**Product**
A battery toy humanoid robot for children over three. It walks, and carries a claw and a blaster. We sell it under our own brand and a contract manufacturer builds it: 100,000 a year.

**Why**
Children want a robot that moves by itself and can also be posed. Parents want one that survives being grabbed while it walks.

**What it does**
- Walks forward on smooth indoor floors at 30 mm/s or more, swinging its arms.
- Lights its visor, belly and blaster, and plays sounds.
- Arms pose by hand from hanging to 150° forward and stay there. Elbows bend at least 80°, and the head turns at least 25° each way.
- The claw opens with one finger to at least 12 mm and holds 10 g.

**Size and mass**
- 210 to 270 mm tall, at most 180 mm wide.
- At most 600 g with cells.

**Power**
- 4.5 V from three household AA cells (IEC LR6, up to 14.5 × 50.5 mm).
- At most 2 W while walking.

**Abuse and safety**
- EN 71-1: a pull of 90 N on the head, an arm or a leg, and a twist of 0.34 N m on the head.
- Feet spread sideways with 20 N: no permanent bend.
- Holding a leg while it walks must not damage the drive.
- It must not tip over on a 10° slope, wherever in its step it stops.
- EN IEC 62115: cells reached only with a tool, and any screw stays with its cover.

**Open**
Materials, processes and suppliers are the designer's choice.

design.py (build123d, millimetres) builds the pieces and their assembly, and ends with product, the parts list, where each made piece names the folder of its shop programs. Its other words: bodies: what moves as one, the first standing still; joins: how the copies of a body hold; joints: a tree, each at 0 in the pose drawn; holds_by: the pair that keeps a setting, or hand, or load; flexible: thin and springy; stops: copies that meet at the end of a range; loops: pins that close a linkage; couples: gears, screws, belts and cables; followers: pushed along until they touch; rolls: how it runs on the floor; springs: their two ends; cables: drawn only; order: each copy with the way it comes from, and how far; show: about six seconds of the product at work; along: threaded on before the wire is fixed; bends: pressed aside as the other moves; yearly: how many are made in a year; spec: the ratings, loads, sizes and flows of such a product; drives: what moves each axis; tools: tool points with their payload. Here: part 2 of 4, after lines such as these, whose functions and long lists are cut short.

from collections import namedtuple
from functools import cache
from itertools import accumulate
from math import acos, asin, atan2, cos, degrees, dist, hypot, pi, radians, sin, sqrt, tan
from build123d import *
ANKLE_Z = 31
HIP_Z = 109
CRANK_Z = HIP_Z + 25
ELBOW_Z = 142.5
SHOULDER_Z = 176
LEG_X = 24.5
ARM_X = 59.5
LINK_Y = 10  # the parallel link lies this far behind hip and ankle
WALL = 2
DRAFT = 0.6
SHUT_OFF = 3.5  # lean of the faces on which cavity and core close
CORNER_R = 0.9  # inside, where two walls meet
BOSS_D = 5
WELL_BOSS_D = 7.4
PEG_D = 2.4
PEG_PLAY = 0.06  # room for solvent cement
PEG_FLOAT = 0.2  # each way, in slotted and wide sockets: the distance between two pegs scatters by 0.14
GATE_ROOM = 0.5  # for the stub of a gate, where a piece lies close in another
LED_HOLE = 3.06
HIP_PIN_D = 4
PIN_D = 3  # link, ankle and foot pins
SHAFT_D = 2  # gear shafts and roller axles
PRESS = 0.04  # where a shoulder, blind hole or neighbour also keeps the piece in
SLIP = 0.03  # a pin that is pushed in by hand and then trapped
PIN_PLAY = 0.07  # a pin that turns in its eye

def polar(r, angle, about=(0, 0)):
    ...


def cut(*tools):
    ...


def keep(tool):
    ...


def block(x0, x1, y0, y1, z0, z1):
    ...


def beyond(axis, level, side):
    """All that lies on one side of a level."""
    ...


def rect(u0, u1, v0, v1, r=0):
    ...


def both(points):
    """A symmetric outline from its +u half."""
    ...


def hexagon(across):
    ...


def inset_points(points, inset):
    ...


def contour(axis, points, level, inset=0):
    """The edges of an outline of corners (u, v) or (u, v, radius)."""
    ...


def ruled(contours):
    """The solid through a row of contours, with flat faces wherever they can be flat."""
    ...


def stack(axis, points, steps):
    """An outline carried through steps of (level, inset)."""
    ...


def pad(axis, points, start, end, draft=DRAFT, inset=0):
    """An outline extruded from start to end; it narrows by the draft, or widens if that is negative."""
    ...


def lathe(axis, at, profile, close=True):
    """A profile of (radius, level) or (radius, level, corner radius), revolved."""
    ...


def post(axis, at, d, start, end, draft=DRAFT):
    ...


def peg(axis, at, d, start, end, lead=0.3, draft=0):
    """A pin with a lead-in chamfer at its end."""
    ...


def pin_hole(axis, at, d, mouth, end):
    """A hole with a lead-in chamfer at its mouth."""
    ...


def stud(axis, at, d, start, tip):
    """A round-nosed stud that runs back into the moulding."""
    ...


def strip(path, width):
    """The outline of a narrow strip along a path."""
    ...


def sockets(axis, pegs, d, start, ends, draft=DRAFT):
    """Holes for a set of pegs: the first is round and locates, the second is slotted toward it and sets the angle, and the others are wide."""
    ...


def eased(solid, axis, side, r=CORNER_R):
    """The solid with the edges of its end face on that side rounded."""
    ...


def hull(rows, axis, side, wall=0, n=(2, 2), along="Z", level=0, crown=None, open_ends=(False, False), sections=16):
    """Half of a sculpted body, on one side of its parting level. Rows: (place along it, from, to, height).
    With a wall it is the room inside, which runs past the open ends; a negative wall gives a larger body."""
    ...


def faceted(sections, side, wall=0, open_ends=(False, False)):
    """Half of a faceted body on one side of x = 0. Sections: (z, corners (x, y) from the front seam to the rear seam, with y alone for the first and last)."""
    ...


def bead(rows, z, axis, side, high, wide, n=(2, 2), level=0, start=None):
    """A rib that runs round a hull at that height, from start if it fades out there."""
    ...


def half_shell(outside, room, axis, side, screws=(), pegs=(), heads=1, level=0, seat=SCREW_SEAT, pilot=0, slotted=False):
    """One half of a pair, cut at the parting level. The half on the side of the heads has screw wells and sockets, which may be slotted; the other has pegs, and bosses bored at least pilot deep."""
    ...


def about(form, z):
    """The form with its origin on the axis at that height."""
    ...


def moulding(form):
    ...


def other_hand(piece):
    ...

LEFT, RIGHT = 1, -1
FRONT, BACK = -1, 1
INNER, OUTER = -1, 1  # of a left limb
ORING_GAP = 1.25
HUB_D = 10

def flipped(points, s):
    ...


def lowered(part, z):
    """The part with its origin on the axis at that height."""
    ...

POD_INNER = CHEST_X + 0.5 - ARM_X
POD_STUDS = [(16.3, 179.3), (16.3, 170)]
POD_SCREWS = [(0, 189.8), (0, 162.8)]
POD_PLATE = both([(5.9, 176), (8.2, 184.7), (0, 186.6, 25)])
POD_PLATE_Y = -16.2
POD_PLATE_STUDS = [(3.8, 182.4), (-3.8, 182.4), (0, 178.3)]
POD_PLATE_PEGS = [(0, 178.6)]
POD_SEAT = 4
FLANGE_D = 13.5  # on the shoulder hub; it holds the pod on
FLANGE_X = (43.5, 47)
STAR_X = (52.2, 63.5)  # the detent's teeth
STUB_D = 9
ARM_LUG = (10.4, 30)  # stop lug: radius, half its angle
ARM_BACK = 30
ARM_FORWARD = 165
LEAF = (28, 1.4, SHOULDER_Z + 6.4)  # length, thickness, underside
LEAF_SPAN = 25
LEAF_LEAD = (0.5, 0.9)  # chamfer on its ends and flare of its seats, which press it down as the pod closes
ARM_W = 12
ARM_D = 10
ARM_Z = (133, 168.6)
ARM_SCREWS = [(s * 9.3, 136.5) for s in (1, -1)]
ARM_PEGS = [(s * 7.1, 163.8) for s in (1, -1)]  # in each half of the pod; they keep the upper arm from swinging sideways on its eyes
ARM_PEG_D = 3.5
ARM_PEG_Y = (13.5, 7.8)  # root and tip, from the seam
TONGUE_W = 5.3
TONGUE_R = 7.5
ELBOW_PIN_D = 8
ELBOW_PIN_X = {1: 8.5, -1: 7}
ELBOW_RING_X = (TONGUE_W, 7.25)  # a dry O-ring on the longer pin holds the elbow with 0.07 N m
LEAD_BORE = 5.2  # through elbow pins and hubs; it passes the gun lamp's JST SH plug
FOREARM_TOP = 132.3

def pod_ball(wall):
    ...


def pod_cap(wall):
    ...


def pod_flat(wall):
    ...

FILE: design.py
def pod_stop():
    """The block between the two ends of the lug's way, cored in its middle."""
    reach, half = ARM_LUG
    upper, lower = (polar(reach + 3, angle, (0, SHOULDER_Z)) for angle in (90 - half - ARM_BACK - 0.3, 90 + half + ARM_FORWARD + 0.3))
    outer = FLANGE_X[1] - ARM_X
    with BuildPart() as stop:
        add(pad("X", [(0, SHOULDER_Z), upper, (16, upper[1] + 0.1), (16, lower[1] - 0.2), lower], POD_INNER, outer + 1, 0))
        keep(pad("Y", rect(POD_INNER + 1, outer, SHOULDER_Z - 15, SHOULDER_Z + 15), 0, 17, -DRAFT))
        cut(post("X", (0, SHOULDER_Z), FLANGE_D + 0.6, POD_INNER, 0, 0), pad("Y", rect(POD_INNER, 0, SHOULDER_Z - 5, SHOULDER_Z - 0.5), 0, 18))
    return stop.part


@cache
def pod_form(side):
    length, thick, under = LEAF
    star = [x - ARM_X for x in STAR_X]
    roof, flare, mouth = under + thick + 0.03, LEAF_LEAD[1], LEAF_SPAN / 2 - 1.3
    pocket = [(9, under - 0.2), (length / 2 + 0.1, under - 0.2), (length / 2 + 0.1, roof), (LEAF_SPAN / 2, roof), (mouth, roof + flare), (9, roof + flare)]
    with BuildPart() as outside:
        add([pod_ball(0), pod_cap(0)])
        if side == FRONT:
            cut(pod_flat(0))
            add([lathe("Y", p, [(3.9, 0.4), (3.7, -10.4), (2.9, -11.7), (2, -11.9), (1.7, -13), (0, -13.8)]) for p in POD_STUDS])
            cut(pad("Y", POD_PLATE, POD_PLATE_Y, -22, -DRAFT, inset=-0.12))
            add(pad("Y", POD_PLATE, -14, POD_PLATE_Y, inset=0.1))
        else:
            add([stud("Y", (x + 1.6, z), 4.6, -0.4, 4.5) for x, z in POD_STUDS])
    with BuildPart() as room:
        add([pod_ball(WALL), pod_cap(WALL)])
        if side == FRONT:
            cut(pod_flat(WALL))
            cut(pad("Y", POD_PLATE, POD_PLATE_Y + 1.6, -22, -DRAFT, inset=-1.4))
            add([post("Y", p, PEG_D + PEG_PLAY, -13, POD_PLATE_Y - 1, 0) for p in POD_PLATE_PEGS])
        else:
            cut(pod_stop())
        add(stack("Y", rect(-ARM_W - 0.15, ARM_W + 0.15, 150, ARM_Z[1] + 0.2), [(-side * 0.4, 0), (side * (ARM_D - 1.9), 0.08), (side * (ARM_D + 0.15), 2)]))
        cut(*(peg("Y", p, ARM_PEG_D, side * ARM_PEG_Y[0], side * ARM_PEG_Y[1], draft=DRAFT) for p in ARM_PEGS))
        cut(pad("Y", rect(star[1] + 0.4, star[1] + 2, SHOULDER_Z - 6.5, SHOULDER_Z + 6), -side * 0.5, side * 21, -DRAFT))  # bearing rib
        cut(pad("Y", rect(star[0] - 1.3, star[1] + 1.3, under - 1.4, roof + flare + 1), side * mouth, side * 21, -DRAFT))  # the leaf's seat
        add(pad("X", flipped(pocket, side), star[0] - 0.1, star[1] + 0.1, 0))  # its ends are free to tilt
        add([post("X", (0, SHOULDER_Z), HUB_D + 0.2, POD_INNER - 1, POD_INNER + 3, 0), post("X", (0, SHOULDER_Z), STUB_D + 0.2, star[1], star[1] + 3, 0)])
    return about(half_shell(outside.part, room.part, "Y", side, POD_SCREWS, seat=POD_SEAT), SHOULDER_Z)


def make_pod_front_left():
    return moulding(pod_form(FRONT))


def make_pod_back_left():
    return moulding(pod_form(BACK))


def make_pod_front_right():
    return other_hand(make_pod_front_left())


def make_pod_back_right():
    return other_hand(make_pod_back_left())


def make_pod_plate():
    face = POD_PLATE_Y - 1.6
    with BuildPart() as plate:
        add(pad("Y", POD_PLATE, POD_PLATE_Y, face, 3))
        add([lathe("Y", p, [(1.7, face + 0.3), (1.5, face - 0.8), (0.9, face - 0.8), (0.7, face - 0.3)]) for p in POD_PLATE_STUDS])
        add([peg("Y", p, PEG_D, POD_PLATE_Y - 0.5, POD_PLATE_Y + 1.6) for p in POD_PLATE_PEGS])
    return lowered(plate.part, SHOULDER_Z)


def elbow_round(wall):
    """What the front of the fork keeps, so that the forearm can swing past it."""
    return pad("X", [(-ARM_D + wall - 0.02, 175), (-ARM_D + wall - 0.02, ELBOW_Z - ARM_D + wall - 0.02, ARM_D - wall), (5, ELBOW_Z - ARM_D + wall - 0.02), (5, 175)], -20, 20, 0)


ARM_SEAT = 5


@cache
def upper_arm_form(side):
    low, top = ARM_Z
    gap, roof = TONGUE_W + 0.15, ELBOW_Z + TONGUE_R + 0.15
    with BuildPart() as outside:
        add(stack("Y", rect(-ARM_W, ARM_W, low, top + 2), [(-side * 0.4, 0), (side * (ARM_D - 2), 0.1), (side * ARM_D, 2)]))  # ends square over its eye in the pod
        keep(pad("Y", rect(-20, 20, low if side == BACK else low - 5, top), -side * 0.6, side * 12, SHUT_OFF))  # the open ends lean
        add([post("Y", p, 7.2, -side * 0.4, side * (ARM_D - 0.4)) for p in ARM_SCREWS])
        if side == FRONT:
            keep(elbow_round(0))
            cut(pad("Y", rect(-gap, gap, low - 5, roof), 1, -ARM_D - 1, -DRAFT))
        else:
            add(pad("Y", rect(-6, 6, 137, 151.7, 1), ARM_D - 0.5, ARM_D + 0.4, 10))
    with BuildPart() as room:
        add(stack("Y", rect(-ARM_W + 1.6, ARM_W - 1.6, low + 1.8, top + 3), [(-side * 0.4, 0), (side * (ARM_D - 2.8), 0.1), (side * (ARM_D - 1.7), 1.2)]))
        if side == FRONT:
            keep(elbow_round(1.7))
        cut(pad("Y", rect(-gap - 1.5, gap + 1.5, low - 5, roof + 1.5), -side * 0.6, side * 12, -DRAFT))
        if side == BACK:
            add(pad("Y", rect(-gap - 0.1, gap + 0.1, low - 5, roof + 0.1), -0.4, TONGUE_R + 0.06))
            add(pad("Y", rect(-gap, gap, low - 5, low + 1.8), 5, ARM_D + 1))
        cut(pad("Y", rect(gap + 1, ELBOW_PIN_X[1], low - 4, ELBOW_Z + 6.8), -side * 0.6, side * 12, -DRAFT))  # holds the O-ring
        add(post("Y", POD_SCREWS[1], (WELL_BOSS_D if side == BACK else BOSS_D) + 0.4, side * 6, side * 12, 0))
        add(sockets("Y", ARM_PEGS, ARM_PEG_D, side * 6, [side * 12] * len(ARM_PEGS), 0))
    outer, inner = half_shell(outside.part, room.part, "Y", side, ARM_SCREWS, seat=ARM_SEAT, pilot=5.9)
    bore, seat = ELBOW_PIN_D / 2 + 0.08, ELBOW_PIN_D / 2 + ORING_GAP
    bearing = lathe("X", (0, ELBOW_Z), [(bore, -ELBOW_PIN_X[-1] - 0.4), (bore, ELBOW_RING_X[0] - 1), (seat, ELBOW_RING_X[0] - 1), (seat, ELBOW_RING_X[1]), (bore, ELBOW_RING_X[1]), (bore, ELBOW_PIN_X[1] + 0.4)])
    return about((outer, inner + bearing), SHOULDER_Z)


def make_upper_arm_front():
    return moulding(upper_arm_form(FRONT))


def make_upper_arm_back():
    return moulding(upper_arm_form(BACK))


def tongue(side):
    outline = [(-TONGUE_R, 129), (TONGUE_R, 129), (TONGUE_R, ELBOW_Z + TONGUE_R, TONGUE_R), (-TONGUE_R, ELBOW_Z + TONGUE_R, TONGUE_R),
               (-TONGUE_R, ELBOW_Z - 2), (0.7 - TONGUE_R, ELBOW_Z - 5), (-TONGUE_R, ELBOW_Z - 6.8)]  # with a crease under its round
    return [stack("X", outline, [(-side * 0.4, 0), (side * (TONGUE_W - 0.5), 0.06), (side * TONGUE_W, 0.5)]), peg("X", (0, ELBOW_Z), ELBOW_PIN_D, side * 4, side * ELBOW_PIN_X[side])]


def tongue_room(side):
    r = TONGUE_R - 1.7
    outline = [(-r, 127), (r, 127), (r, ELBOW_Z + r, r), (-r, ELBOW_Z + r, r)]
    return [pad("X", outline, -side * 0.4, side * (TONGUE_W - 1.6)), post("X", (0, ELBOW_Z), LEAD_BORE, side * 9, side * 3, -DRAFT)]


# ---------------------------------------------------------------- left forearm and claw
CLAW_ARM_ROUND = [(0, 82), (11.8, 82.4), (11.8, 83.3), (10.2, 83.8), (10.2, 84.8), (12.3, 85.4), (13.6, 97.5), (15.3, 98.5), (15.9, 120), (16.7, 120.5), (16.7, 122), (9.8, 131.8), (0, FOREARM_TOP)]
CLAW_ARM_ROOM = [(0, 83.6), (8.4, 83.9), (8.4, 86), (10.6, 87), (11.9, 98.5), (13.5, 99.7), (14.2, 122), (8.8, 130), (0, 130.4)]
CLAW_ARM_LEDGE = 123.5
CLAW_ARM_LINES = [[(20, 119.5), (4, 119.5)], [(16, 104), (11, 105), (4, 107.5)]]  # at front and back
CLAW_ARM_FACETS = [(85, 12.4, 12.5), (102, 14.5, 15), (108, 16.8, 15.7), (CLAW_ARM_LEDGE, 17.8, 16.4), (CLAW_ARM_LEDGE + 0.5, 15.6, 14.6), (131.9, 14, 10.8)]  # height, reach inward, half depth
CLAW_ARM_BOSS_Z = 113
CLAW_ARM_RIBS_Z = (115.3, 110.6)
CLAW_ARM_VENTS_Z = (117.7, 113, 108.3)
CLAW_ARM_BAND_Z = (103.4, 106.2)
CLAW_ARM_SCREWS = [(0, 120), (0, 93)]
WRIST = both([(14.5, 68.8, 3), (18.5, 72.5, 3), (18.5, 81.9, 2)])
WRIST_W = 13.3
WRIST_NECK = (4, 4.5)
WRIST_PEGS = [(s * 15.7, 79.1) for s in (1, -1)]
JAW_PIVOT = (8, 73)
JAW_PIN_D = 3
JAW_W = 3.7
JAW_TAIL_Z = 72.8
JAW_TAIL_LOW = 69  # the tail's underside, inside the wrist
JAW_RIDGE = (1.2, JAW_TAIL_Z - 1)  # the button's ramp bears on this
RIDGE_END = 2.5
JAW_SPRING = (6.3, 78)  # half its length, height
JAW = [(0.6, JAW_TAIL_LOW), (0.6, JAW_TAIL_Z - 1.2), (3.9, JAW_TAIL_Z - 1.2), (5, 73), (5.2, 75), (JAW_SPRING[0], 76.2), (JAW_SPRING[0], 79.6), (8.8, 79.6), (11, 75, 3), (11.5, 71.5), (14.8, 68, 3), (16.6, 63), (16.6, 58.5), (15.6, 58.3),
       (13.6, 53.5), (12.6, 53.4), (7.5, 47.3, 4), (0.03, 47.3), (0.03, 50.8), (5, 51, 3), (9.6, 55, 5), (12.6, 60.5, 4), (12.3, 65, 4), (8.5, JAW_TAIL_LOW, 3)]
JAW_PAD = [(15.9, 58.1), (13.9, 53.2), (9.2, 54.8), (11.3, 58.9)]  # its wider middle link
BUTTON_W = 2.4
BUTTON_TRAVEL = 3.2
BUTTON_RAMP = 32
BUTTON_TOP = 75.8
BUTTON_SEAT_X = 5.5
BUTTON_LOW = JAW_TAIL_Z + 0.03 - (BUTTON_TRAVEL + 0.2) * tan(radians(BUTTON_RAMP))
BUTTON_SPRING_Z = 74.5


def claw_arm_facets(wall):
    return faceted([(z - wall * (abs(z - CLAW_ARM_LEDGE) < 1), [-d, (0.45 * h, 0.4 - d), (h, -0.45 * d), (h, 0.45 * d), (0.45 * h, d - 0.4), d]) for z, h, d in CLAW_ARM_FACETS], INNER, wall)


@cache
def claw_arm_form(side):
    z = CLAW_ARM_BOSS_Z
    with BuildPart() as outside:
        if side == OUTER:
            add(lathe("Z", (0, 0), CLAW_ARM_ROUND))
            add(post("Z", (0, 0), 32.2, *CLAW_ARM_BAND_Z, 0))
            cut(*(pad("X", rect(-9, 9, h - 1.5, h + 1.5), 10, 20, -DRAFT) - post("Z", (0, 0), 30.1, 100, 125, 0) for h in CLAW_ARM_VENTS_Z))
            add([lathe("Z", (0, 0), [(14.9, h - 1.3), (17.2, h - 0.6), (17.2, h + 0.6), (14.9, h + 1.3)]) & pad("X", rect(-11, 11, 100, 125), 8, 20, 20) for h in CLAW_ARM_RIBS_Z])
        else:
            add(claw_arm_facets(0))
            add(lathe("Z", (0, 0), [*CLAW_ARM_ROUND[:5], (10.2, 86)]))
            cut(*(pad("X", rect(s * 16, s * 6.6, *zs), -5.5, -20, -3) - claw_arm_facets(0.7) for zs in ((87, 88.6), (90.3, 99.1), (100.9, 102.5)) for s in (1, -1)))  # sunk panels
            cut(*(pad("X", strip(flipped(line, s), 0.7), -7, -20, -1) - claw_arm_facets(0.4) for line in CLAW_ARM_LINES for s in (1, -1)))
            add([lathe("Y", (0, z), [(8, s * 14), (7.4, s * 17), (0, s * 17.3)]) for s in (1, -1)])
            add(lathe("X", (-14.4, z), [(2.4, 0.4), (2.1, -9), (0.6, -14)]))
        add([lathe("Y", (0, z), [(3.8, s * 14), (3.5, s * 18), (0, s * 18.3)]) for s in (1, -1)])
        add(stack("X", [(11, 98.5), (19.2, 98.5, 3.2), (19.2, 105.2, 3.2), (11, 105.2)], [(-side * 0.4, 0), (side * 6.5, 0.1), (side * 7, 0.6)]))  # roll at the back
        add(pad("X", rect(9, 16.5, 83.8, 96, 0.8), -side * 0.4, side * 4.8))
        add(tongue(side))
    with BuildPart() as room:
        add(lathe("Z", (0, 0), CLAW_ARM_ROOM) if side == OUTER else [claw_arm_facets(WALL), lathe("Z", (0, 0), [*CLAW_ARM_ROOM[:2], (8.4, 88)])])
        add(tongue_room(side))
        add([pad("X", rect(9, 17.3, 100.3, 103.4, 1.2), -side * 0.4, side * 5.2), pad("X", rect(8, 14.8, 87.2, 94.3), -side * 0.4, side * 3.1)])
        add([lathe("Y", (0, z), [(2, s * 12), (1.9, s * 16.3), (0, s * 16.5)]) for s in (1, -1)])
        add(pad("X", rect(-WRIST_NECK[1] - 0.1, WRIST_NECK[1] + 0.1, 81, 85), -side * 0.4, side * (WRIST_NECK[0] + 0.1)))
    return about(half_shell(outside.part, room.part, "X", side, CLAW_ARM_SCREWS, heads=INNER), ELBOW_Z)


def make_claw_arm_inner():
    return moulding(claw_arm_form(INNER))


def make_claw_arm_outer():
    return moulding(claw_arm_form(OUTER))


@cache
def wrist_form(side):
    pivots = [(s * JAW_PIVOT[0], JAW_PIVOT[1]) for s in (1, -1)]
    pins = [peg("X", p, JAW_PIN_D, JAW_W + 1, -JAW_W - 3, draft=DRAFT) for p in pivots]
    wide, deep = WRIST_NECK
    with BuildPart() as outside:
        add(stack("X", WRIST, [(-side * 0.4, 0), (side * (WRIST_W - 1.3), 0.15), (side * WRIST_W, 1.3)]))
        add(pad("X", rect(-12, 12, 76.8, 80.4, 0.8), side * (WRIST_W - 0.3), side * (WRIST_W + 0.6), 10))  # side panel
        add(pad("X", both([(deep, 81), (deep, 84), (deep + 2, 84), (deep + 2, 85.6)]), -side * 0.4, side * wide))  # trapped in the forearm
    with BuildPart() as room:
        add(pad("X", WRIST, -side * 0.4, side * (WRIST_W - WALL), inset=1.7))
        add(pad("X", rect(-20, 20, 66, 73.3), -side * 0.4, side * (JAW_W + 0.3)))
        add(pad("X", rect(-deep + 1.6, deep - 1.6, 79, 87), -side * 0.4, side * (wide - 1.6)))
        cut(*(post("X", p, 5.3, side * (JAW_W + 0.15), side * 15, -DRAFT) for p in pivots))
        cut(*(pad("X", rect(s * (BUTTON_W + 0.25), s * (BUTTON_W + 1.5), 69.5, BUTTON_TOP + 1), side * (JAW_W + 0.4), side * 15, -DRAFT) for s in (1, -1)))  # guide the button
        if side == OUTER:
            cut(pad("X", rect(-BUTTON_W - 1, BUTTON_W + 1, BUTTON_TOP + 0.2, BUTTON_TOP + 1.5), JAW_W + 0.4, 15, -DRAFT))
            cut(*pins)
        else:
            add([post("X", p, JAW_PIN_D + PEG_FLOAT, -3, -WRIST_W + WALL) for p in pivots])  # wide, as the pegs locate the halves
            add(pad("X", rect(-BUTTON_W - 0.15, BUTTON_W + 0.15, BUTTON_LOW - 0.15, BUTTON_TOP + 0.15), -10, -15, 0))
    outer, inner = half_shell(outside.part, room.part, "X", side, pegs=WRIST_PEGS, heads=INNER, slotted=True)
    if side == OUTER:
        outer = outer + pins
    return about((outer, inner), ELBOW_Z)


def make_wrist_inner():
    return moulding(wrist_form(INNER))


def make_wrist_outer():
    return moulding(wrist_form(OUTER))


def make_jaw():
    with BuildPart() as jaw:
        add(stack("X", JAW, [(-JAW_W, 0.04), (0, 0), (JAW_W, 0.04)]))
        add(stack("X", JAW_PAD, [(-JAW_W - 0.5, 0.05), (0, 0), (JAW_W + 0.5, 0.05)]))
        tip = 1 - (JAW_W - 0.1 - RIDGE_END) * tan(radians(BUTTON_RAMP))
        add(lathe("X", JAW_RIDGE, [(tip, 0.1 - JAW_W), (1, -RIDGE_END), (1, RIDGE_END), (tip, JAW_W - 0.1)]))
        add(peg("Y", (0, JAW_SPRING[1]), 2, JAW_SPRING[0] + 0.5, JAW_SPRING[0] - 1.2))  # spring seat
        cut(post("X", JAW_PIVOT, JAW_PIN_D + 0.15, -5, 5, 0))
    return lowered(jaw.part, JAW_PIVOT[1])


def make_claw_button():
    heel, wall = JAW_TAIL_Z + 0.03 + 0.5 * tan(radians(BUTTON_RAMP)), -WRIST_W + WALL
    toe = -RIDGE_END - BUTTON_TRAVEL - 0.2
    end = -WRIST_W - BUTTON_TRAVEL - 0.2
    outline = [(end, BUTTON_LOW, 0.8), (toe, BUTTON_LOW), (0.5 - RIDGE_END, heel), (BUTTON_SEAT_X, heel), (BUTTON_SEAT_X, BUTTON_TOP),
               (wall + 1.6, BUTTON_TOP), (wall + 1.6, BUTTON_TOP + 1.8), (wall + 0.03, BUTTON_TOP + 1.8), (wall + 0.03, BUTTON_TOP), (end, BUTTON_TOP, 0.8)]
    with BuildPart() as button:
        add(pad("Y", outline, -BUTTON_W, BUTTON_W, 0))
        add(peg("X", (0, BUTTON_SPRING_Z), 1.8, BUTTON_SEAT_X - 0.5, -wall - BUTTON_TRAVEL - 0.03))  # guides the spring and ends the stroke
    return lowered(button.part, JAW_PIVOT[1])


# ---------------------------------------------------------------- right forearm and gun; its inner side is +x
GUN_ARM_CORE = [(12.6, 89), (13.3, 92.8), (12.3, 95.5, 5), (13, 99, 8), (15, 103)]
GUN_ARM_CUFF = [(15.6, 120.5), (17, 121), (17, 123.2), (17.8, 123.5), (17.8, 128)]
GUN_ARM_CAP = [(15.1, 128.8), (10.5, 131.8), (0, FOREARM_TOP)]
GUN_ARM_ROOM = [(10.7, 87), (10.6, 94), (11.2, 98.4), (13.2, 103.4), (13.5, 127.6), (9.8, 130), (0, 130.4)]
FIST = [(60.5, 6, 3, 3), (63.5, 11, 6.5, 7.5), (68.5, 15, 12, 10.5), (75, 16, 15.4, 11.7), (84, 15.3, 14.5, 12.6), (92, 14.3, 13.8, 13.6)]  # height, half depth, inward, outward
FINGER_GAPS_Y = (-7.2, 0.4, 7.6)
KNUCKLE_LINE = [(10.5, 72.5), (18, 70.5)]
STRAP = (2.7, 110.5, 128.2)  # over the seam, at front and back: half its width, bottom, top
GRIP = rect(-22, 3.5, 69, 81)
GRIP_W = 4
GUN_ARM_SCREWS = [(0, 112), (-3, 75)]
SHIELD = [(98.7, 15.8, 18.6), (104, 16.8, 19.8), (111, 17.7, 20.8), (119, 18, 21), (129, 17.8, 20.5), (140, 16.3, 19.3), (148, 13, 17.6), (151.7, 9, 16.2)]  # height, half depth, outward
SHIELD_EDGE = [(3, 95), (-12.6, 95), (-12, 107.5, 4), (-0.2, 111), (-0.2, 128), (-13.6, 129, 7), (-14.2, 154), (3, 154)]
SHIELD_RIBS_Z = (109.8, 115.3, 120.8)
SHIELD_PEGS = [(0, 105.5), (0, 124)]
GUN = [(-22, 111), (-30, 111), (-32, 107), (-46, 107), (-46, 97), (-41, 96), (-41, 60.3), (-47, 60), (-47, 53), (-42, 50.7), (-32.9, 50.6), (-32.9, 33), (-25, 33), (-23, 36),
       (-10, 36), (-8, 44), (-8, 56), (-19, 58), (-19, 92), (-22, 96)]
GUN_W = 6.3
GUN_FACE = -41
GUN_BELLY = [(-40.4, 69.3), (-40.4, 51.2), (-32.4, 51.2), (-32.4, 35), (-24, 39), (-22, 69.3)]
GUN_BELLY_W = 9
GUN_BELLY_LINES = [[(-41, 64), (-22, 64)], [(-41, 60.5), (-22, 60.5)], [(-28, 63.5), (-28, 52)]]
GUN_STEPS_Z = ((43.5, 47.5), (52.5, 55.8))  # across its back
DRUM = (-33, 81.5)
DRUM_R = 8
GUN_BALLS = {1: (-35, 56), -1: (-27.5, 47)}
BARREL_Y = -17
MUZZLE_Z = 26
TIP_D = 6.6
GUN_SCREWS = [(-34, 102.2), (-28, 41.5)]
GUN_SEAT = 1.4
GUN_PEGS = [(-31, 63)]
COWL_Y = -34.5
COWL_PEGS_Z = (66, 82)
NOSE = [(30.3, 3.2, 5), (32, 6.4, 9), (36, 8.6, 11.8), (42, 9.3, 13), (50.4, 9.5, 13.4)]  # height, half width, forward
NOSE_Y = -33
NOSE_RIBS_Z = (38, 41.6, 45.2, 48.7)
NOSE_PEGS_Z = (37, 46)


@cache
def fist_hull(side, wall=0):
    return hull([(z, -d, d, inward if side > 0 else outward) for z, d, inward, outward in FIST], "X", side, wall, n=(2.8, 2.8), sections=12)

@cache
def gun_arm_form(side):
    with BuildPart() as outside:
        add(fist_hull(side))
        cut(*(pad("X", strip([(y, 65 if side > 0 else 63), (y, 79 if side > 0 else 69.5)], 1.1), side * 3, side * 20, 0) - fist_hull(side, 0.6) for y in FINGER_GAPS_Y))
        cut(*(pad("X", strip(flipped(KNUCKLE_LINE, s), 0.8), side * (GRIP_W - 0.5 if s == FRONT else -0.3), side * 20, -DRAFT) - fist_hull(side, 0.6) for s in (1, -1)))
        if side > 0:
            add(fist_hull(side, -0.9) & pad("X", [(-13, 78.5, 3), (11, 81, 3), (12, 90, 3), (-12, 90, 3)], 4, 20))  # thumb
        else:
            add(stack("X", [(-6, 70), (6, 70), (9.5, 76), (9.5, 91), (-9.5, 91), (-9.5, 76)], [(-6, 0), (-12.6, 0.1), (-14.2, 1.5)]))  # plate on the back of the hand
        add(lathe("Z", (0, 0), GUN_ARM_CORE + (GUN_ARM_CUFF if side > 0 else []) + GUN_ARM_CAP))
        if side > 0:
            add([lathe("Z", (0, 0), [(14.5, 102.5), (15.7, 103.5), (16.2, 120.8)]) & pad("X", rect(s * 3, s * 13.5, 101, 120.3, 2), 5, 20) for s in (1, -1)])  # side panels
            add([lathe("Z", (0, 0), [(15, z - 0.6), (16.4, z - 0.4), (16.4, z + 0.4), (15, z + 0.6)]) & pad("X", rect(s * 8, s * 12.5, 101, 120), 5, 20) for s in (1, -1) for z in (106, 108.2, 110.4)])
            cut(*(pad("X", strip(flipped([(7, 120.3), (7, 114.5), (3, 111.5)], s), 0.5), 10, 20, 0) - post("Z", (0, 0), 31.3, 100, 125, 0) for s in (1, -1)))
            add([pad("X", rect(s * 14.5, s * 18.5, *STRAP[1:]), -0.4, STRAP[0]) for s in (1, -1)])
        add([pad("X", strip(flipped([(12.7, 92.3), (12, 96), (14.6, 103), (14.6, STRAP[1] - 0.3)], s), 2), -side * 0.4, side * 0.9) for s in (1, -1)])  # rib along the seam
        add(tongue(side))
    with BuildPart() as room:
        add(fist_hull(side, WALL))
        add(lathe("Z", (0, 0), GUN_ARM_ROOM))
        if side > 0:
            add(lathe("Z", (0, 0), [(12, 120.5), (14.9, 122), (14.9, 126.4), (12, 127.4)]))  # cores the cuff out
        add(tongue_room(side))
        add(pad("X", GRIP, -side * 0.4, side * (GRIP_W + 0.1), inset=-0.12))
        if side < 0:
            add(pad("X", rect(-7, 7, 73, 88.5, 2), -5, -12.3))
            add([post("X", p, PEG_D + PEG_PLAY, -10, -18, 0) for p in SHIELD_PEGS])
    return about(half_shell(outside.part, room.part, "X", side, GUN_ARM_SCREWS), ELBOW_Z)


def make_gun_arm_inner():
    return moulding(gun_arm_form(1))


def make_gun_arm_outer():
    return moulding(gun_arm_form(-1))


@cache
def shield_form():
    rows = [(z, -d, d, h) for z, d, h in SHIELD]
    with BuildPart() as outside:
        add(hull(rows, "X", -1, n=(2.2, 2.2)))
        add([bead(rows, z, "X", -1, 1.3, 2.4, n=(2.2, 2.2)) & pad("X", rect(-16, 16, 100, 130), -1, -26, 3) for z in SHIELD_RIBS_Z])
        add(hull(rows, "X", -1, -0.6, n=(2.2, 2.2)) & pad("X", rect(-25, 25, *STRAP[1:]), 0, -STRAP[0]))
        keep(beyond("X", -0.3, -1))
    with BuildPart() as room:
        add(hull(rows, "X", -1, WALL, n=(2.2, 2.2), open_ends=(True, False)))
        add(pad("Y", SHIELD_EDGE, -25, 25, 0))
        add(post("Z", (0, 0), 30.7, 96, 129.5, 0))
        cut(*(lathe("X", p, [(PEG_D / 2 - 0.3, -12.6), (PEG_D / 2, -12.9), (PEG_D / 2, -15.15), (1.9, -15.15), (2, -22)]) for p in SHIELD_PEGS))
    return about((outside.part, room.part), ELBOW_Z)


def make_shield():
    return moulding(shield_form())


@cache
def gun_form(side):
    hub = 13.6 if side > 0 else 11.8
    barrel = (0, BARREL_Y)
    with BuildPart() as outside:
        add(stack("X", GUN, [(-side * 0.4, 0), (side * (GUN_W - 0.8), 0.08), (side * GUN_W, 0.8)]))
        add(stack("X", GUN_BELLY, [(side * 3, 0), (side * (GUN_BELLY_W - 2), 0.1), (side * GUN_BELLY_W, 2)]))
        cut(*(pad("X", strip(line, 0.5), side * (GUN_BELLY_W - 0.3), side * (GUN_BELLY_W + 1), 0) for line in GUN_BELLY_LINES))
        add([stack("X", rect(-11, -7.1, *zs), [(-side * 0.4, 0), (side * (GUN_W - 1.2), 0.08), (side * (GUN_W - 0.3), 0.9)]) for zs in GUN_STEPS_Z])
        add(lathe("X", DRUM, [(DRUM_R - 0.3, side * 3), (DRUM_R - 0.4, side * (hub - 1.5)), (DRUM_R - 1.6, side * (hub - 0.5)), (3.5, side * (hub - 0.5)), (3.2, side * hub)]))
        add(stud("X", GUN_BALLS[side], 6.6, side * 4, side * 12.3))
        add(lathe("Z", barrel, [(5.4, MUZZLE_Z), (6.5, MUZZLE_Z + 2.6), (6.1, MUZZLE_Z + 3), (6.1, 37.5)]))
        add(pad("X", GRIP, -side * 0.4, side * GRIP_W))
    with BuildPart() as room:
        add(eased(pad("X", GUN, -side * 0.4, side * (GUN_W - 1.7), inset=1.7), "X", side))
        add(eased(pad("X", GUN_BELLY, side * 2, side * (GUN_BELLY_W - 1.8), inset=2.3), "X", side))
        add([eased(post("X", DRUM, 2 * DRUM_R - 4.4, side * 2, side * (hub - 2.2)), "X", side), post("X", GUN_BALLS[side], 3, side * 2, side * 10.3)])
        add(eased(pad("X", [(-23, 70.7), (-8.6, 70.7), (-8.6, 82), (-12.6, 82), (-12.6, 79.3), (-23, 79.3)], -side * 0.4, side * (GRIP_W - 1.6)), "X", side))  # way for the lamp's wires
        add(post("X", GUN_ARM_SCREWS[1], (WELL_BOSS_D if side > 0 else BOSS_D) + 0.45, -side * 0.4, side * 6))
        add(lathe("Z", barrel, [(TIP_D / 2 + 0.1, MUZZLE_Z - 1), (TIP_D / 2 + 0.1, MUZZLE_Z + 1.5), (4.5, MUZZLE_Z + 1.5), (4.5, MUZZLE_Z + 2.9), (2.5, MUZZLE_Z + 2.9), (2.5, MUZZLE_Z + 4.3), (4.3, MUZZLE_Z + 4.3), (4.3, 39)]))
        add([post("Y", (0, z), PEG_D + PEG_PLAY, GUN_FACE - 1, GUN_FACE + 2.5, 0) for z in COWL_PEGS_Z] + [post("Y", (0, z), PEG_D + PEG_PLAY, NOSE_Y - 1, NOSE_Y + 2.5, 0) for z in NOSE_PEGS_Z])
    return about(half_shell(outside.part, room.part, "X", side, GUN_SCREWS, GUN_PEGS, seat=GUN_SEAT, pilot=5.15), ELBOW_Z)


def make_gun_inner():
    return moulding(gun_form(1))


def make_gun_outer():
    return moulding(gun_form(-1))


@cache
def gun_cowl_form():
    drum = lambda w: lathe("X", DRUM, [(0, -10.5 + w), (10.2 - w, -10.1 + w, 1.5), (11.8 - w, 0, 30), (10.2 - w, 10.1 - w, 1.5), (0, 10.5 - w)])
    fin = [(-30, 89.3), (-46.5, 89, 3), (-50, 85, 5), (-49.6, 67, 8), (-47, 60.8, 1), (-30, 60.5)]
    with BuildPart() as outside:
        add(drum(0))
        cut(pad("Y", rect(-12, 12, DRUM[1] + 2.3, DRUM[1] + 2.8), DRUM[0], -50, 0) - drum(0.3))
        add(pad("X", fin, -5, 5, 0) & pad("Y", rect(-3.7, 3.7, 55, 95), -30, -52, 1))
        keep(beyond("Y", COWL_Y, -1))
        cut(pad("Y", rect(-0.3, 0.3, 62, 88), -45, -52, 0) - pad("X", fin, -5, 5, 0, inset=0.3))
    with BuildPart() as room:
        add(drum(1.5))
        slot = (pad("X", [(y, z, r and max(r, 1.2)) for y, z, r in inset_points(fin, 1.6)], -5, 5, 0) & pad("Y", rect(-2.1, 2.1, 55, 95), -30, -52, 1)).solid()
        add(slot.fillet(CORNER_R, [e for e in slot.edges() if abs(e.center().X) > 1 and e.center().Y < COWL_Y]))
        add(pad("Y", rect(-GUN_W - 0.25, GUN_W + 0.25, 55, 98), -30, GUN_FACE - 0.02))
        add(post("X", DRUM, 2 * DRUM_R - 0.2, -15, 15, 0))
        cut(*(pad("Y", rect(-3, 3, z - 1.3, z + 1.3), GUN_FACE - 0.1, -52, -DRAFT) for z in COWL_PEGS_Z))
        cut(*(peg("Y", (0, z), PEG_D, GUN_FACE - 0.5, GUN_FACE + 2) for z in COWL_PEGS_Z))
    return about((outside.part, room.part), ELBOW_Z)


def make_gun_cowl():
    return moulding(gun_cowl_form())


@cache
def gun_nose_form():
    rows = [(z, -w, w, h) for z, w, h in NOSE]
    with BuildPart() as outside:
        add(hull(rows, "Y", FRONT, level=NOSE_Y, sections=10))
        add([bead(rows, z, "Y", FRONT, 0.6, 2.6, level=NOSE_Y) for z in NOSE_RIBS_Z])
        cut(pad("Y", rect(-0.25, 0.25, 31, 51), NOSE_Y - 3, -50, 0) - hull(rows, "Y", FRONT, 0.3, level=NOSE_Y, sections=10))  # centre seam
        keep(beyond("Y", NOSE_Y, FRONT))
        add([peg("Y", (0, z), PEG_D, NOSE_Y - 0.5, NOSE_Y + 2) for z in NOSE_PEGS_Z])
    with BuildPart() as room:
        add(hull(rows, "Y", FRONT, 1.5, level=NOSE_Y, sections=10))
        keep(beyond("Y", NOSE_Y, FRONT))
        cut(*(post("Y", (0, z), PEG_D + 0.8, NOSE_Y + 0.5, -50, -DRAFT) for z in NOSE_PEGS_Z))
    return about((outside.part, room.part), ELBOW_Z)


def make_gun_nose():
    return moulding(gun_nose_form())


def make_muzzle_lens():
    r = TIP_D / 2
    with BuildPart() as lens:
        add(lathe("Z", (0, 0), [(r - 0.1, -3.2, r - 0.3), (r, 1.55), (4.35, 1.55), (4.35, 2.85)]))
        cut(post("Z", (0, 0), LED_HOLE, 3, -1.6, 0))
        cut(beyond("Y", GATE_ROOM - 4.35, -1))  # flat for the gate
    return lens.part


# ---------------------------------------------------------------- legs, drawn as the left one
THIGH_PARTING = 6.5  # the seam lies off the middle, so that one half carries the leg
THIGH = [(80.1, -24, 16.3, 17.8, 8), (90, -25, 16, 17.3, 8.4), (94.5, -25, 16, 14.5, 8.6), (99, -24.5, 16, 13.5, 8.9), (110, -22, 16, 13.4, 9.4), (116, -19.5, 14.8, 11.6, 9.4),
         (121, -16, 12, 7.6, 8.9), (125, -11.5, 8, 3.4, 7.3), (127.3, -7, 4.5, 1.4, 4.8), (128.4, -3.5, 1.5, 0.8, 2.5)]  # height, front, back, inward, outward
THIGH_BULGES_Y = (-13, 7.6)
THIGH_BULGE_Z = 111
THIGH_BULGE_R = 10.7
THIGH_NECK = (-17, 14.8, -7.5)  # front, back and inner side
THIGH_PEGS = [(-13, 112), (-16, 87), (2, 88)]
HIP_KEY = (7, 17.5, 28)  # hexagon: across flats, from and to x
HIP_BOSS_D = 12
HIP_LAND = 6  # the lever bears on the hip pin over this length, and the thigh beyond the key
HIP_CLIP_X = LEG_X + THIGH_PARTING + 0.05
HIP_PIN_L = 66
PIN_LENGTHS = {"Link pin": 70, "Ankle pin": 38, "Foot pin": 30}
LINK_X = (28.3, 30.8)
SHIN_TOP = 80
SHIN_TOP_FALL = 0.55  # from the seam to the end of the thigh's opening, where cavity and core close
CALF = [(36, -14, 23, 15.5), (42, -16, 26, 18), (50, -18, 29, 20.4), (58, -19, 30, 21), (66, -20, 27.5, 19.2), (72, -20, 23, 16.2), (76, -20, 19.7, 13.8)]
CALF_N = (2.6, 2.6)
CALF_RIBS_Z = (52, 60.3, 68)
SHIN_COLLAR = [(70, -26.5, 18.9, 14.9), (SHIN_TOP, -26.5, 18.9, 14.9)]
SHIN_FRONT = [(20, -34, 14.6, 17.8), (35, -34, 14.6, 17.8), (51, -30.5, 10.7, 14.6), (60.4, -35.5, 11.3, 13.8)]  # height, front, half width there and at the side
SHIN_ARCH = [(-40, 15), (-40, 35), (-17, 35, 3), (-9, 21, 8), (9, 21, 8), (11.4, 30), (11.4, 37.3), (36, 37.3), (36, 15)]
ANKLE_BOSS = (16.5, 21.8)  # diameter, reach
SHIN_SCREWS = [(21, 56.2), (-22, 44.5)]
SHIN_PEGS = [(-10, 67)]
KNEE = [(60.7, -38.3, 9.3, 12, -34), (66, -39.5, 9.5, 13.3, -33.5), (80, -41.5, 9.5, 14.6, -33.5), (88, -41.5, 8.5, 14.2, -33.5), (96, -38.5, 7.2, 12.4, -32), (100, -34.5, 5.6, 9.4, -30.5)]  # height, front, its half width, half width, where that begins
KNEE_BACK = -26.8
KNEE_WALL = 1.5
KNEE_WINDOW = rect(-46, -34.2, 66.4, 86)
KNEE_WINDOW_X = 2.8
KNEE_PLATE = rect(-33, -28, 68, 82, 1)  # on each side
KNEE_RIBS = 5
LOUVRE_TOP = 87.3
LOUVRE_BACK = -15
KNEE_SCREWS = [(-32.5, 91.5)]
KNEE_PEG = (-30, 63.6)
HEEL_Y = 44
SOLE = [(-19.5, -54, 9), (19.8, -54, 7), (20.4, -20, 60), (19, HEEL_Y, 16), (-22.8, HEEL_Y, 17), (-22.8, -28, 60)]
SOLE_Z = (1.5, 7.5)
SOLE_FLOOR = 2.4
FOOT_LUGS = [(20, -43), (20.2, -33), (19.2, 9), (18.4, 18)]
FOOT_SCREWS = [(0, -41), (-14.6, 11)]
FOOT_PEGS = [(13.6, 9), (-15, -22)]
TOE_CAP = [(12, -50, 12.6, 15, -3), (26, -43, 10.8, 12.6, -3.5), (31, -27, 10.4, 11.2, -4)]  # height, front, half width there and at the back, back
COLUMN = [(-11.5, -6, 2), (11.5, -6, 2), (11.5, 17, 5), (-11.5, 17, 5)]
COLUMN_TOP = 36.5
ROLLERS_Y = (-27, 33)  # the rear ones stand far back, so that the toy stays up on a 10 degree slope
AXLE_Z = 6.3
TREAD_R = 6.4
TREAD_RIBS = 20
ROLLER_R = 4.5
ROLLER_W = 7
RATCHET_R = (3.6, 4.7)
RATCHET_TEETH = 11
RATCHET_X = (4, ROLLER_W)
PAWL_L = 9.5
PAWL_BACK = 1.5  # its top edge, above the pivot
PAWL_AT = (ROLLERS_Y[0] + PAWL_L, AXLE_Z + 5)
PAWL_LIFT = 9  # a rib of the foot stops it here, so that it falls back however the toy has lain; a tooth lifts it 6 degrees


@cache
def thigh_hull(side, wall=0):
    rows = [(z, front, back, inward if side == INNER else outward) for z, front, back, inward, outward in THIGH]
    return hull(rows, "X", side, wall, n=(4.4, 4.4) if side == INNER else (3.2, 3.2), level=THIGH_PARTING, sections=20)


def thigh_bulge(y, side, wall):
    steps = [(0.4, THIGH_BULGE_R, 0), (-6 + wall / 2, THIGH_BULGE_R - 0.1, 0), (-12.5 + wall, THIGH_BULGE_R - 4, -3.6)] if side == INNER else [(-0.4, THIGH_BULGE_R, 0), (2.6 - wall, THIGH_BULGE_R - 0.3, 0)]
    return Solid.make_loft([Wire.make_circle(r - wall, Plane((THIGH_PARTING + x, y, THIGH_BULGE_Z + dz), x_dir=(0, 0, 1), z_dir=(1, 0, 0))) for x, r, dz in steps], ruled=True)


def hip_key(start, inset=0):
    """A drafted hexagon along x, with a lead-in at its end."""
    flats, key_from, key_to = HIP_KEY
    taper = lambda x: inset + (x - key_from) * tan(radians(DRAFT))
    return stack("X", hexagon(flats), [(start, taper(start)), (key_to - 0.5, taper(key_to - 0.5)), (key_to, taper(key_to) + 0.4)])


@cache
def thigh_form(side):
    """The inner half carries the leg. The outer one is a lid, which goes on when the link is pinned."""
    front, back, inner = THIGH_NECK
    start = THIGH_PARTING - side * 0.4
    hip, link, lip = (0, HIP_Z), (LINK_Y, HIP_Z), SHIN_TOP - WALL - 0.2
    with BuildPart() as outside:
        add(thigh_hull(side))
        add([thigh_bulge(y, side, 0) for y in THIGH_BULGES_Y])
        add(thigh_hull(side, -0.7) & pad("X", rect(9, 20, 80.7, 87.5), start, THIGH_PARTING + side * (10 if side == INNER else 3)))  # plate behind the knee
        if side == INNER:
            add(pad("X", rect(front, back, lip - 1.7, 82), start, inner))
            add(pad("X", rect(front - 2.5, back + 1.3, lip - 1.8, lip), start, inner + 0.3))  # trapped under the shin's top
            cut(Pos(-LEG_X, 0, HIP_Z) * hip_key(HIP_KEY[1] - 3, PRESS / 2))
    with BuildPart() as room:
        add(thigh_hull(side, WALL))
        add([thigh_bulge(y, side, WALL) for y in THIGH_BULGES_Y])
        if side == INNER:
            add(pad("X", rect(front + 1.4, back - 1.3, 74, 84), start, inner + 1.6, SHUT_OFF))
            cut(post("X", hip, HIP_BOSS_D, start + 0.1, -12, -DRAFT), post("X", link, 8.4, LINK_X[0] - LEG_X - 0.2, -12, -DRAFT))
            cut(pad("X", strip([(1.8, 89.8), hip, (0, 129)], 1.1), THIGH_PARTING - 1.5, -12, -DRAFT))  # braces the hip's boss
            add(post("X", hip, HIP_PIN_D + PIN_PLAY, start + 0.2, 3, 0))
            add(post("X", link, 5.9, 5, -12))  # the link pin swings in this, and stops a forced leg 1 degree past its stroke
        else:
            cut(post("X", link, 8.4, THIGH_PARTING - 0.5, 20, -DRAFT))
            add(post("X", link, 5.9, THIGH_PARTING - 1, PIN_LENGTHS["Link pin"] / 2 + 0.3 - LEG_X))  # its floor keeps the link pin in
    return about(half_shell(outside.part, room.part, "X", side, pegs=THIGH_PEGS, heads=INNER, level=THIGH_PARTING, slotted=True), HIP_Z)


def make_thigh_inner_left():
    return moulding(thigh_form(INNER))


def make_thigh_outer_left():
    return moulding(thigh_form(OUTER))


def make_thigh_inner_right():
    return other_hand(make_thigh_inner_left())


def make_thigh_outer_right():
    return other_hand(make_thigh_outer_left())


def knee_section(z, back, inset=0):
    low, high = next((a, b) for a, b in zip(KNEE, KNEE[1:]) if z <= b[0])
    _, front, flat, wide, corner = (a + (b - a) * (z - low[0]) / (high[0] - low[0]) for a, b in zip(low, high))
    return z, [front + inset, (flat - 0.45 * inset, front + 0.7 + inset), (wide - inset, corner + 0.45 * inset), (wide - inset + 0.2, back), back + 0.3]


def shin_front(side, wall):
    return faceted([(z, [y, (flat, y + 0.7), (wide, -10), (wide, 14), 15.2]) for z, y, flat, wide in SHIN_FRONT], side, wall, (wall > 0, False))


@cache
def shin_skin():
    """The outside and room of a shin's +x half, before its screws."""
    calf = lambda wall, **more: hull(CALF, "X", 1, wall, n=CALF_N, sections=12, **more)
    collar = lambda wall, **more: hull(SHIN_COLLAR, "X", 1, wall, n=(5.2, 5.2), sections=2, **more)
    low, high = KNEE_WINDOW[0][1], KNEE_WINDOW[2][1]
    pitch = (high - low) / KNEE_RIBS
    under = KNEE_WALL + 0.2
    louvres = [(low + pitch * k + dz, deep) for k in range(KNEE_RIBS) for dz, deep in ((0, 1.1), (0.9, 0), (2.9, 0))]
    d, reach = ANKLE_BOSS
    with BuildPart() as outside:
        add(calf(0))
        add([bead(CALF, z, "X", 1, 1.2, 2.2, n=CALF_N, start=-7) for z in CALF_RIBS_Z])
        add(calf(-1.6) & pad("X", rect(12, 40, 36.6, 76.3), -0.3, 9, 1))  # spine
        add(collar(0) & stack("X", rect(-50, 50, 50, SHIN_TOP), [(-1, 0), (8, SHIN_TOP_FALL), (20, SHIN_TOP_FALL + 0.15)]))
        add(shin_front(1, 0))
        add(faceted([knee_section(z, LOUVRE_BACK, under + deep) for z, deep in [(59, 0), (65.4, 0), *louvres, (high, 1.1), (LOUVRE_TOP, 0.2)]], 1)
            & pad("X", rect(-50, LOUVRE_BACK, 50, LOUVRE_TOP), -1.5, 20, SHUT_OFF))  # the top edge leans, behind the knee guard
        add(lathe("X", (0, ANKLE_Z), [(d / 2, 15), (d / 2 - 0.1, reach - 1.2), (d / 2 - 1.3, reach)]))
        add(shin_front(1, -0.35) & pad("X", rect(-40, -25, 35.6, 39.6), -0.3, 3.8))
    with BuildPart() as room:
        add(calf(WALL, open_ends=(True, False)))
        add(collar(WALL, open_ends=(True, False)) & beyond("Z", SHIN_COLLAR[0][0] + WALL, 1))
        add(shin_front(1, WALL))
        add(faceted([knee_section(z, -12, under + 2.3) for z in (57.9, 66, 80, 88)], 1, 0) - pad("X", rect(KNEE_BACK + 0.8, 0, SHIN_TOP - WALL, SHIN_TOP - 0.1), -2, 20, -DRAFT))
        add(pad("X", rect(KNEE_BACK + 0.2, LOUVRE_BACK + 0.5, SHIN_TOP - 0.2, 95), -0.4, 20))
        add(pad("X", SHIN_ARCH, -0.4, 25))
        add(post("X", (0, ANKLE_Z), d - 3.8, 10, reach - WALL))
        cut(post("X", (0, ANKLE_Z), 6, COLUMN[1][0] + 0.25, 25, -DRAFT))
        add(post("X", (0, ANKLE_Z), PIN_D + 0.22, 10, reach - 2.4))
        add(post("X", KNEE_PEG, PEG_D + PEG_PLAY, 5, 14, 0))
    return outside.part, room.part


@cache
def shin_form(side):
    front, back, inner = THIGH_NECK
    outside, hollow = (shape if side == OUTER else shape.mirror(Plane.YZ) for shape in shin_skin())
    with BuildPart() as room:
        add(hollow)
        add(pad("X", rect(front - 0.12, back + 0.12, 75, 82), -side * 0.4, (inner if side == INNER else THIGH_PARTING) + side * 0.1))
        if side == OUTER:
            add(pad("X", rect(LINK_Y - 4, LINK_Y + 4, 75, 82), THIGH_PARTING - 1, THIGH_PARTING + 1.3))  # room for the link
    return about(half_shell(outside, room.part, "X", side, SHIN_SCREWS, SHIN_PEGS, heads=INNER), HIP_Z)


def make_shin_inner_left():
    return moulding(shin_form(INNER))


def make_shin_outer_left():
    return moulding(shin_form(OUTER))


def make_shin_inner_right():
    return other_hand(make_shin_inner_left())


def make_shin_outer_right():
    return other_hand(make_shin_outer_left())


@cache
def knee_guard_form(side):
    heights = [row[0] for row in KNEE]
    with BuildPart() as outside:
        add(faceted([knee_section(z, KNEE_BACK - 0.3) for z in heights], side))
        add(faceted([knee_section(z, KNEE_BACK - 1.5) for z in (93, *heights[-2:])], side, -0.6) & beyond("X", side * 3.9, -side))  # tab on top
        add(faceted([knee_section(z, KNEE_BACK - 0.3) for z in heights[1:4]], side, -0.5) & pad("X", KNEE_PLATE, side * 12.8, side * 17))
        cut(pad("X", KNEE_WINDOW, side * KNEE_WINDOW_X, side * 20, -DRAFT))
    with BuildPart() as room:
        add(faceted([knee_section(z, KNEE_BACK + 3, KNEE_WALL) for z in (59.5, *heights[1:-1], heights[-1] - KNEE_WALL)], side))
        keep(pad("X", rect(-50, 0, 50, heights[-1] - KNEE_WALL), -side, side * 20, SHUT_OFF))  # the ceiling leans
        cut(peg("X", KNEE_PEG, PEG_D, side * 16, side * 8.8))
    return about(half_shell(outside.part, room.part, "X", side, KNEE_SCREWS, heads=INNER), HIP_Z)


def make_knee_guard_inner_left():
    return moulding(knee_guard_form(INNER))


def make_knee_guard_outer_left():
    return moulding(knee_guard_form(OUTER))


def make_knee_guard_inner_right():
    return other_hand(make_knee_guard_inner_left())


def make_knee_guard_outer_right():
    return other_hand(make_knee_guard_outer_left())


def toe_cap(wall):
    rows = [(z - wall * (1 if k else 1.5), both([(a, front - 0.4 * wall), (b, back)])) for k, (z, front, a, b, back) in enumerate(TOE_CAP)]
    return ruled([contour("Z", points, z, wall) for z, points in rows])


def foot_base(wall):
    top = SOLE_Z[1]
    with BuildPart() as base:
        add(stack("Z", SOLE, [(top - 0.4, 1.1 + wall), (17 - wall / 2, 1.5 + wall), (19 - wall, 3.4 + wall / 2)]))
        cut(pad("X", [(-58, 13.2 - wall), (-14 - wall, 17 - wall), (-13.8 - wall, 14.5 - wall), (4 + wall, 14.5 - wall), (5 + wall, 22), (-58, 22)], -30, 30, 0))
    return base.part


def cradles(hand):
    """Outlines of the walls that carry the axles, and of those that carry the pawl, which both feet have on their left."""
    axles = [rect(s * (ROLLER_W + 0.3), s * (ROLLER_W + 2.3), y - 2.8, y + 2.8) for y in ROLLERS_Y for s in (1, -1)]
    pawl = [rect(hand * x, hand * (x + 1.5), PAWL_AT[0] - 2.5, PAWL_AT[0] + 2.5) for x in (RATCHET_X[0] - 1.5, RATCHET_X[1])]
    return axles, pawl


@cache
def foot_form(hand):
    (z0, y0, *_), (z1, y1, *_), (z2, y2, *_) = TOE_CAP
    slope = Pos(0, y1, z1) * Rot(degrees(atan2(z2 - z1, y2 - y1)), 0, 0)
    face = Pos(0, y0, z0) * Rot(degrees(atan2(z1 - z0, y1 - y0)), 0, 0)
    heel = (0, 10)
    axles, pawl = cradles(hand)
    stop_y, stop_z = polar(PAWL_BACK, 90 - PAWL_LIFT, polar(PAWL_L, 180 - PAWL_LIFT, PAWL_AT))
    with BuildPart() as outside:
        add(foot_base(0))
        add(toe_cap(0))
        add(slope * pad("Z", rect(-6.6, 6.6, 0.3, 15.6, 0.8), -0.5, 0.5, 25))  # vent in a raised frame
        cut(*(slope * pad("X", [(y, 1), (y + 0.7, -0.4), (y + 1.9, -0.4), (y + 2.8, 1)], -5, 5, 0) for y in (1.6, 5, 8.4, 11.8)))
        cut(face * block(-0.3, 0.3, 2.6, 15, -0.3, 1))
        add(lathe("Z", heel, [(15.5, 12), (15.2, 23, 9), (11.8, 29, 2)]))
        add(pad("Z", COLUMN, COLUMN_TOP, 13, -DRAFT, inset=0.1))
        add([stud("Z", (x - 0.6, y), 4.6, SOLE_Z[1] - 0.4, 12.5) for x, y in FOOT_LUGS])
    with BuildPart() as room:
        base, cap = foot_base(WALL).solid(), toe_cap(WALL)
        decks = [face for face in base.faces() if face.normal_at().Z > 0.9 and face.center().Y < 0]
        add(base.fillet(CORNER_R, [e for deck in decks for e in deck.edges() if abs(e.center().X) > ROLLER_W or e.center().Y < ROLLERS_Y[0]]))  # where they meet the side wall
        add(cap.fillet(CORNER_R, [e for e in cap.edges() if e.center().Z > z0]))
        add(lathe("Z", heel, [(13.7, 9), (13.4, 22.4, 7), (10.6, 27.2, 1)]))
        add([pad("Z", COLUMN, 9, COLUMN_TOP + 1, inset=1.5), pad("Z", rect(-8.5, 8.5, -9, 0), 8.5, 28.5)])
        cut(*(pad("Z", points, SOLE_Z[1] - 0.5, 31, -DRAFT, inset=0.2) for points in axles[:2]), *(pad("Z", points, PAWL_AT[1] + 1.25, 31, -DRAFT, inset=0.15) for points in pawl))
        cut(*(pad("Z", rect(s * (ROLLER_W + 0.5), s * 24, ROLLERS_Y[1] - 0.7, ROLLERS_Y[1] + 0.7), SOLE_Z[1] - 0.5, 27.5, -DRAFT) for s in (1, -1)))  # ribs hold the axles down
        cut(pad("Z", rect(hand * RATCHET_X[0], hand * (ROLLER_W + 1), stop_y - 0.7, stop_y + 0.7), stop_z + 0.02, 31, -DRAFT))  # the pawl's stop
    return about(half_shell(outside.part, room.part, "Z", 1, FOOT_SCREWS, FOOT_PEGS, heads=-1, level=SOLE_Z[1]), ANKLE_Z)


def foot_pin_holes(side):
    """The ankle pin turns in the first, the foot pin lies in the second, and the shin's cheeks keep both in."""
    return [pin_hole("X", (y, 0), PIN_D + play, side * COLUMN[1][0], side * 9) for y, play in ((0, PIN_PLAY), (LINK_Y, SLIP))]


@cache
def foot_shell(hand):
    with BuildPart() as shell:
        add(moulding(foot_form(hand)))
        cut(*foot_pin_holes(1), *foot_pin_holes(-1))
    return shell.part


def make_foot_left():
    return foot_shell(LEFT)


def make_foot_right():
    return other_hand(foot_shell(RIGHT))


@cache
def sole_form(hand):
    low, top = SOLE_Z
    axles, pawl = cradles(hand)
    pawl_y, pawl_z = PAWL_AT
    with BuildPart() as outside:
        add(stack("Z", SOLE, [(top + 0.4, 0), (low + 1, 0.15), (low, 1)]))
        add([pad("Z", rect(x - 2.6, x + 3.4, y - 3.2, y + 3.2, 1.2), top + 0.4, low + 0.8) for x, y in FOOT_LUGS])
    with BuildPart() as room:
        add(pad("Z", SOLE, top + 0.4, low + SOLE_FLOOR, inset=2.3))
        add([pad("Z", rect(-ROLLER_W - 0.25, ROLLER_W + 0.25, y - 6.3, y + 6.3), low + 3, low - 1) for y in ROLLERS_Y])
        cut(*(pad("Z", points, top + 0.5, 0, -DRAFT) for points in axles + pawl))
        cut(*(pad("Z", rect(s * (ROLLER_W + 2), s * (ROLLER_W + 4.3), y - 2.3, y + 2.3), top + 0.5, 0, -DRAFT) for y in ROLLERS_Y for s in (1, -1)))
        add([pad("X", rect(y - 1.03, y + 1.03, AXLE_Z - 1.03, top + 3, 1), -ROLLER_W - 3.1, ROLLER_W + 3.1, 0) for y in ROLLERS_Y])
    outer, inner = half_shell(outside.part, room.part, "Z", -1, FOOT_SCREWS, heads=-1, level=top)
    with BuildPart() as posts:
        add(outer)
        add([pad("Z", points, top, pawl_z + 1.15, inset=0.02) for points in pawl])
        cut(pad("X", rect(pawl_y - 1.1, pawl_y + 1.1, pawl_z - 1.1, pawl_z + 4, 1.05), 0, hand * 12, 0))
    with BuildPart() as bossed:
        add(inner)
        cut(*(post("Z", p, PEG_D + 2.2, top + 0.5, 0, -DRAFT) for p in FOOT_PEGS))
        add([post("Z", p, PEG_D + PEG_PLAY, top, low + SOLE_FLOOR, 0) for p in FOOT_PEGS])
    return about((posts.part, bossed.part), ANKLE_Z)


def make_sole_left():
    return moulding(sole_form(LEFT))


def make_sole_right():
    return other_hand(moulding(sole_form(RIGHT)))


def make_roller():
    root, tip = RATCHET_R
    pitch = 360 / RATCHET_TEETH
    with BuildPart() as roller:
        add(lathe("Z", (0, 0), [(ROLLER_R - 0.4, -ROLLER_W), (ROLLER_R - 0.08, -ROLLER_W + 0.4), (ROLLER_R, RATCHET_X[0] - 1), (5.2, RATCHET_X[0] - 1), (5.2, RATCHET_X[0])]))
        with BuildSketch(Plane.XY.offset(RATCHET_X[0])):
            Polygon(*(polar(r, 95 + pitch * k + turn) for k in range(RATCHET_TEETH) for r, turn in ((root, 0), (tip, 0), (tip, 4))), align=None)
        extrude(amount=RATCHET_X[1] - RATCHET_X[0])
        cut(post("Z", (0, 0), SHAFT_D + 0.4, -ROLLER_W, ROLLER_W + 0.1))
    return roller.part


def make_tread():
    with BuildPart() as tread:
        with BuildSketch(Plane.XY.offset(-ROLLER_W + 0.5)):
            Circle(TREAD_R)
            with PolarLocations(TREAD_R, TREAD_RIBS, 180 / TREAD_RIBS):
                Circle(0.5, mode=Mode.SUBTRACT)
            Circle(ROLLER_R - 0.15, mode=Mode.SUBTRACT)
        extrude(amount=ROLLER_W + RATCHET_X[0] - 1.5)
    return tread.part


def make_pawl():
    reach, drop = -PAWL_L, AXLE_Z + RATCHET_R[0] + 0.27 - PAWL_AT[1]
    half = (RATCHET_X[1] - RATCHET_X[0]) / 2
    with BuildPart() as pawl:
        with BuildSketch(Plane.XY.offset(0.6 - half)):
            Polygon((0, PAWL_BACK), (reach, PAWL_BACK), (reach, drop), (reach + 0.3, drop + 0.2), (reach + 1.9, -0.3), (0, -0.6), align=None)
        extrude(amount=2 * half - 0.8)
        Cylinder(1.7, 2 * half - 0.24)
        add([peg("Z", (0, 0), SHAFT_D, 0, s * 3.2) for s in (1, -1)])
    return pawl.part


# ---------------------------------------------------------------- drive
MODULE = 0.5
PRESSURE_ANGLE = 20
SHIFT = 0.3  # plus on the pinions, minus on the wheels
BACKLASH = 0.08
PINION_TEETH = 10
CROWN_TEETH = 27
WHEEL_TEETH = 32
OUTPUT_TEETH = 40
RATIO = CROWN_TEETH * WHEEL_TEETH ** 2 * OUTPUT_TEETH / PINION_TEETH ** 4
OUTPUT_CENTRES = MODULE * (PINION_TEETH + OUTPUT_TEETH) / 2
WHEEL_CENTRES = MODULE * (PINION_TEETH + WHEEL_TEETH) / 2
CRANK = (0, CRANK_Z)
SHAFT_R = (13, 14, OUTPUT_CENTRES)  # from the crank; the second gear's pinion clears the output gear's teeth by 0.6, however far that lifts
SHAFT_ANGLES = accumulate((degrees(acos((a * a + b * b - WHEEL_CENTRES ** 2) / (2 * a * b))) for a, b in zip(SHAFT_R, SHAFT_R[1:])), initial=152)
CROWN_AT, SECOND_AT, THIRD_AT = (polar(r, angle, CRANK) for r, angle in zip(SHAFT_R, SHAFT_ANGLES))
CROWN_R = (6.7, 7.75)
CROWN_Z = (-4.6, -3.25, -2.2)  # back, roots, tips
WHEEL_W = 1.5
PINION_W = 3.9
SECOND_X = -1.9
THIRD_X = 0
CROWN_TOP = SECOND_X + WHEEL_W + 0.4
GEAR_FACES = {CROWN_AT: (CROWN_Z[0], CROWN_TOP), **{p: (x, x + WHEEL_W + PINION_W) for p, x in ((SECOND_AT, SECOND_X), (THIRD_AT, THIRD_X))}}
GEAR_BORE = SHAFT_D + PIN_PLAY  # the gears run free between bosses of the case, on shafts that lie in its blind holes
GEAR_BOSS_D = 4
GEAR_FLOAT = 0.1
OUTPUT_X = (3, 5.4)  # lifted, and with all end play, it stays 0.7 from the third wheel
CLUTCH_HUB = (6, 1)  # diameter, length
CLUTCH_T = 1.4
CLUTCH_RAMPS = 6
CLUTCH_HIGH = 0.5
HEX = 3  # crankshaft, across flats
CRANKSHAFT_L = 23
SHAFT_LEAD = (0.6, 30)  # on the ends of crankshaft and hip pin: off the diameter, angle
CRANK_CLIP_X = OUTPUT_X[1] + CLUTCH_T  # two E-clips take the clutch spring's force, so that none of it reaches the eccentrics
MOTOR_ANGLE = 65
MOTOR_FACE = 13.8  # from the crown gear's shaft; the motor's shaft ends 1.7 short of that gear's pinion
MOTOR_PINION_L = 4.5  # pressed on flush with the shaft's end
CASE_IN = 7.65
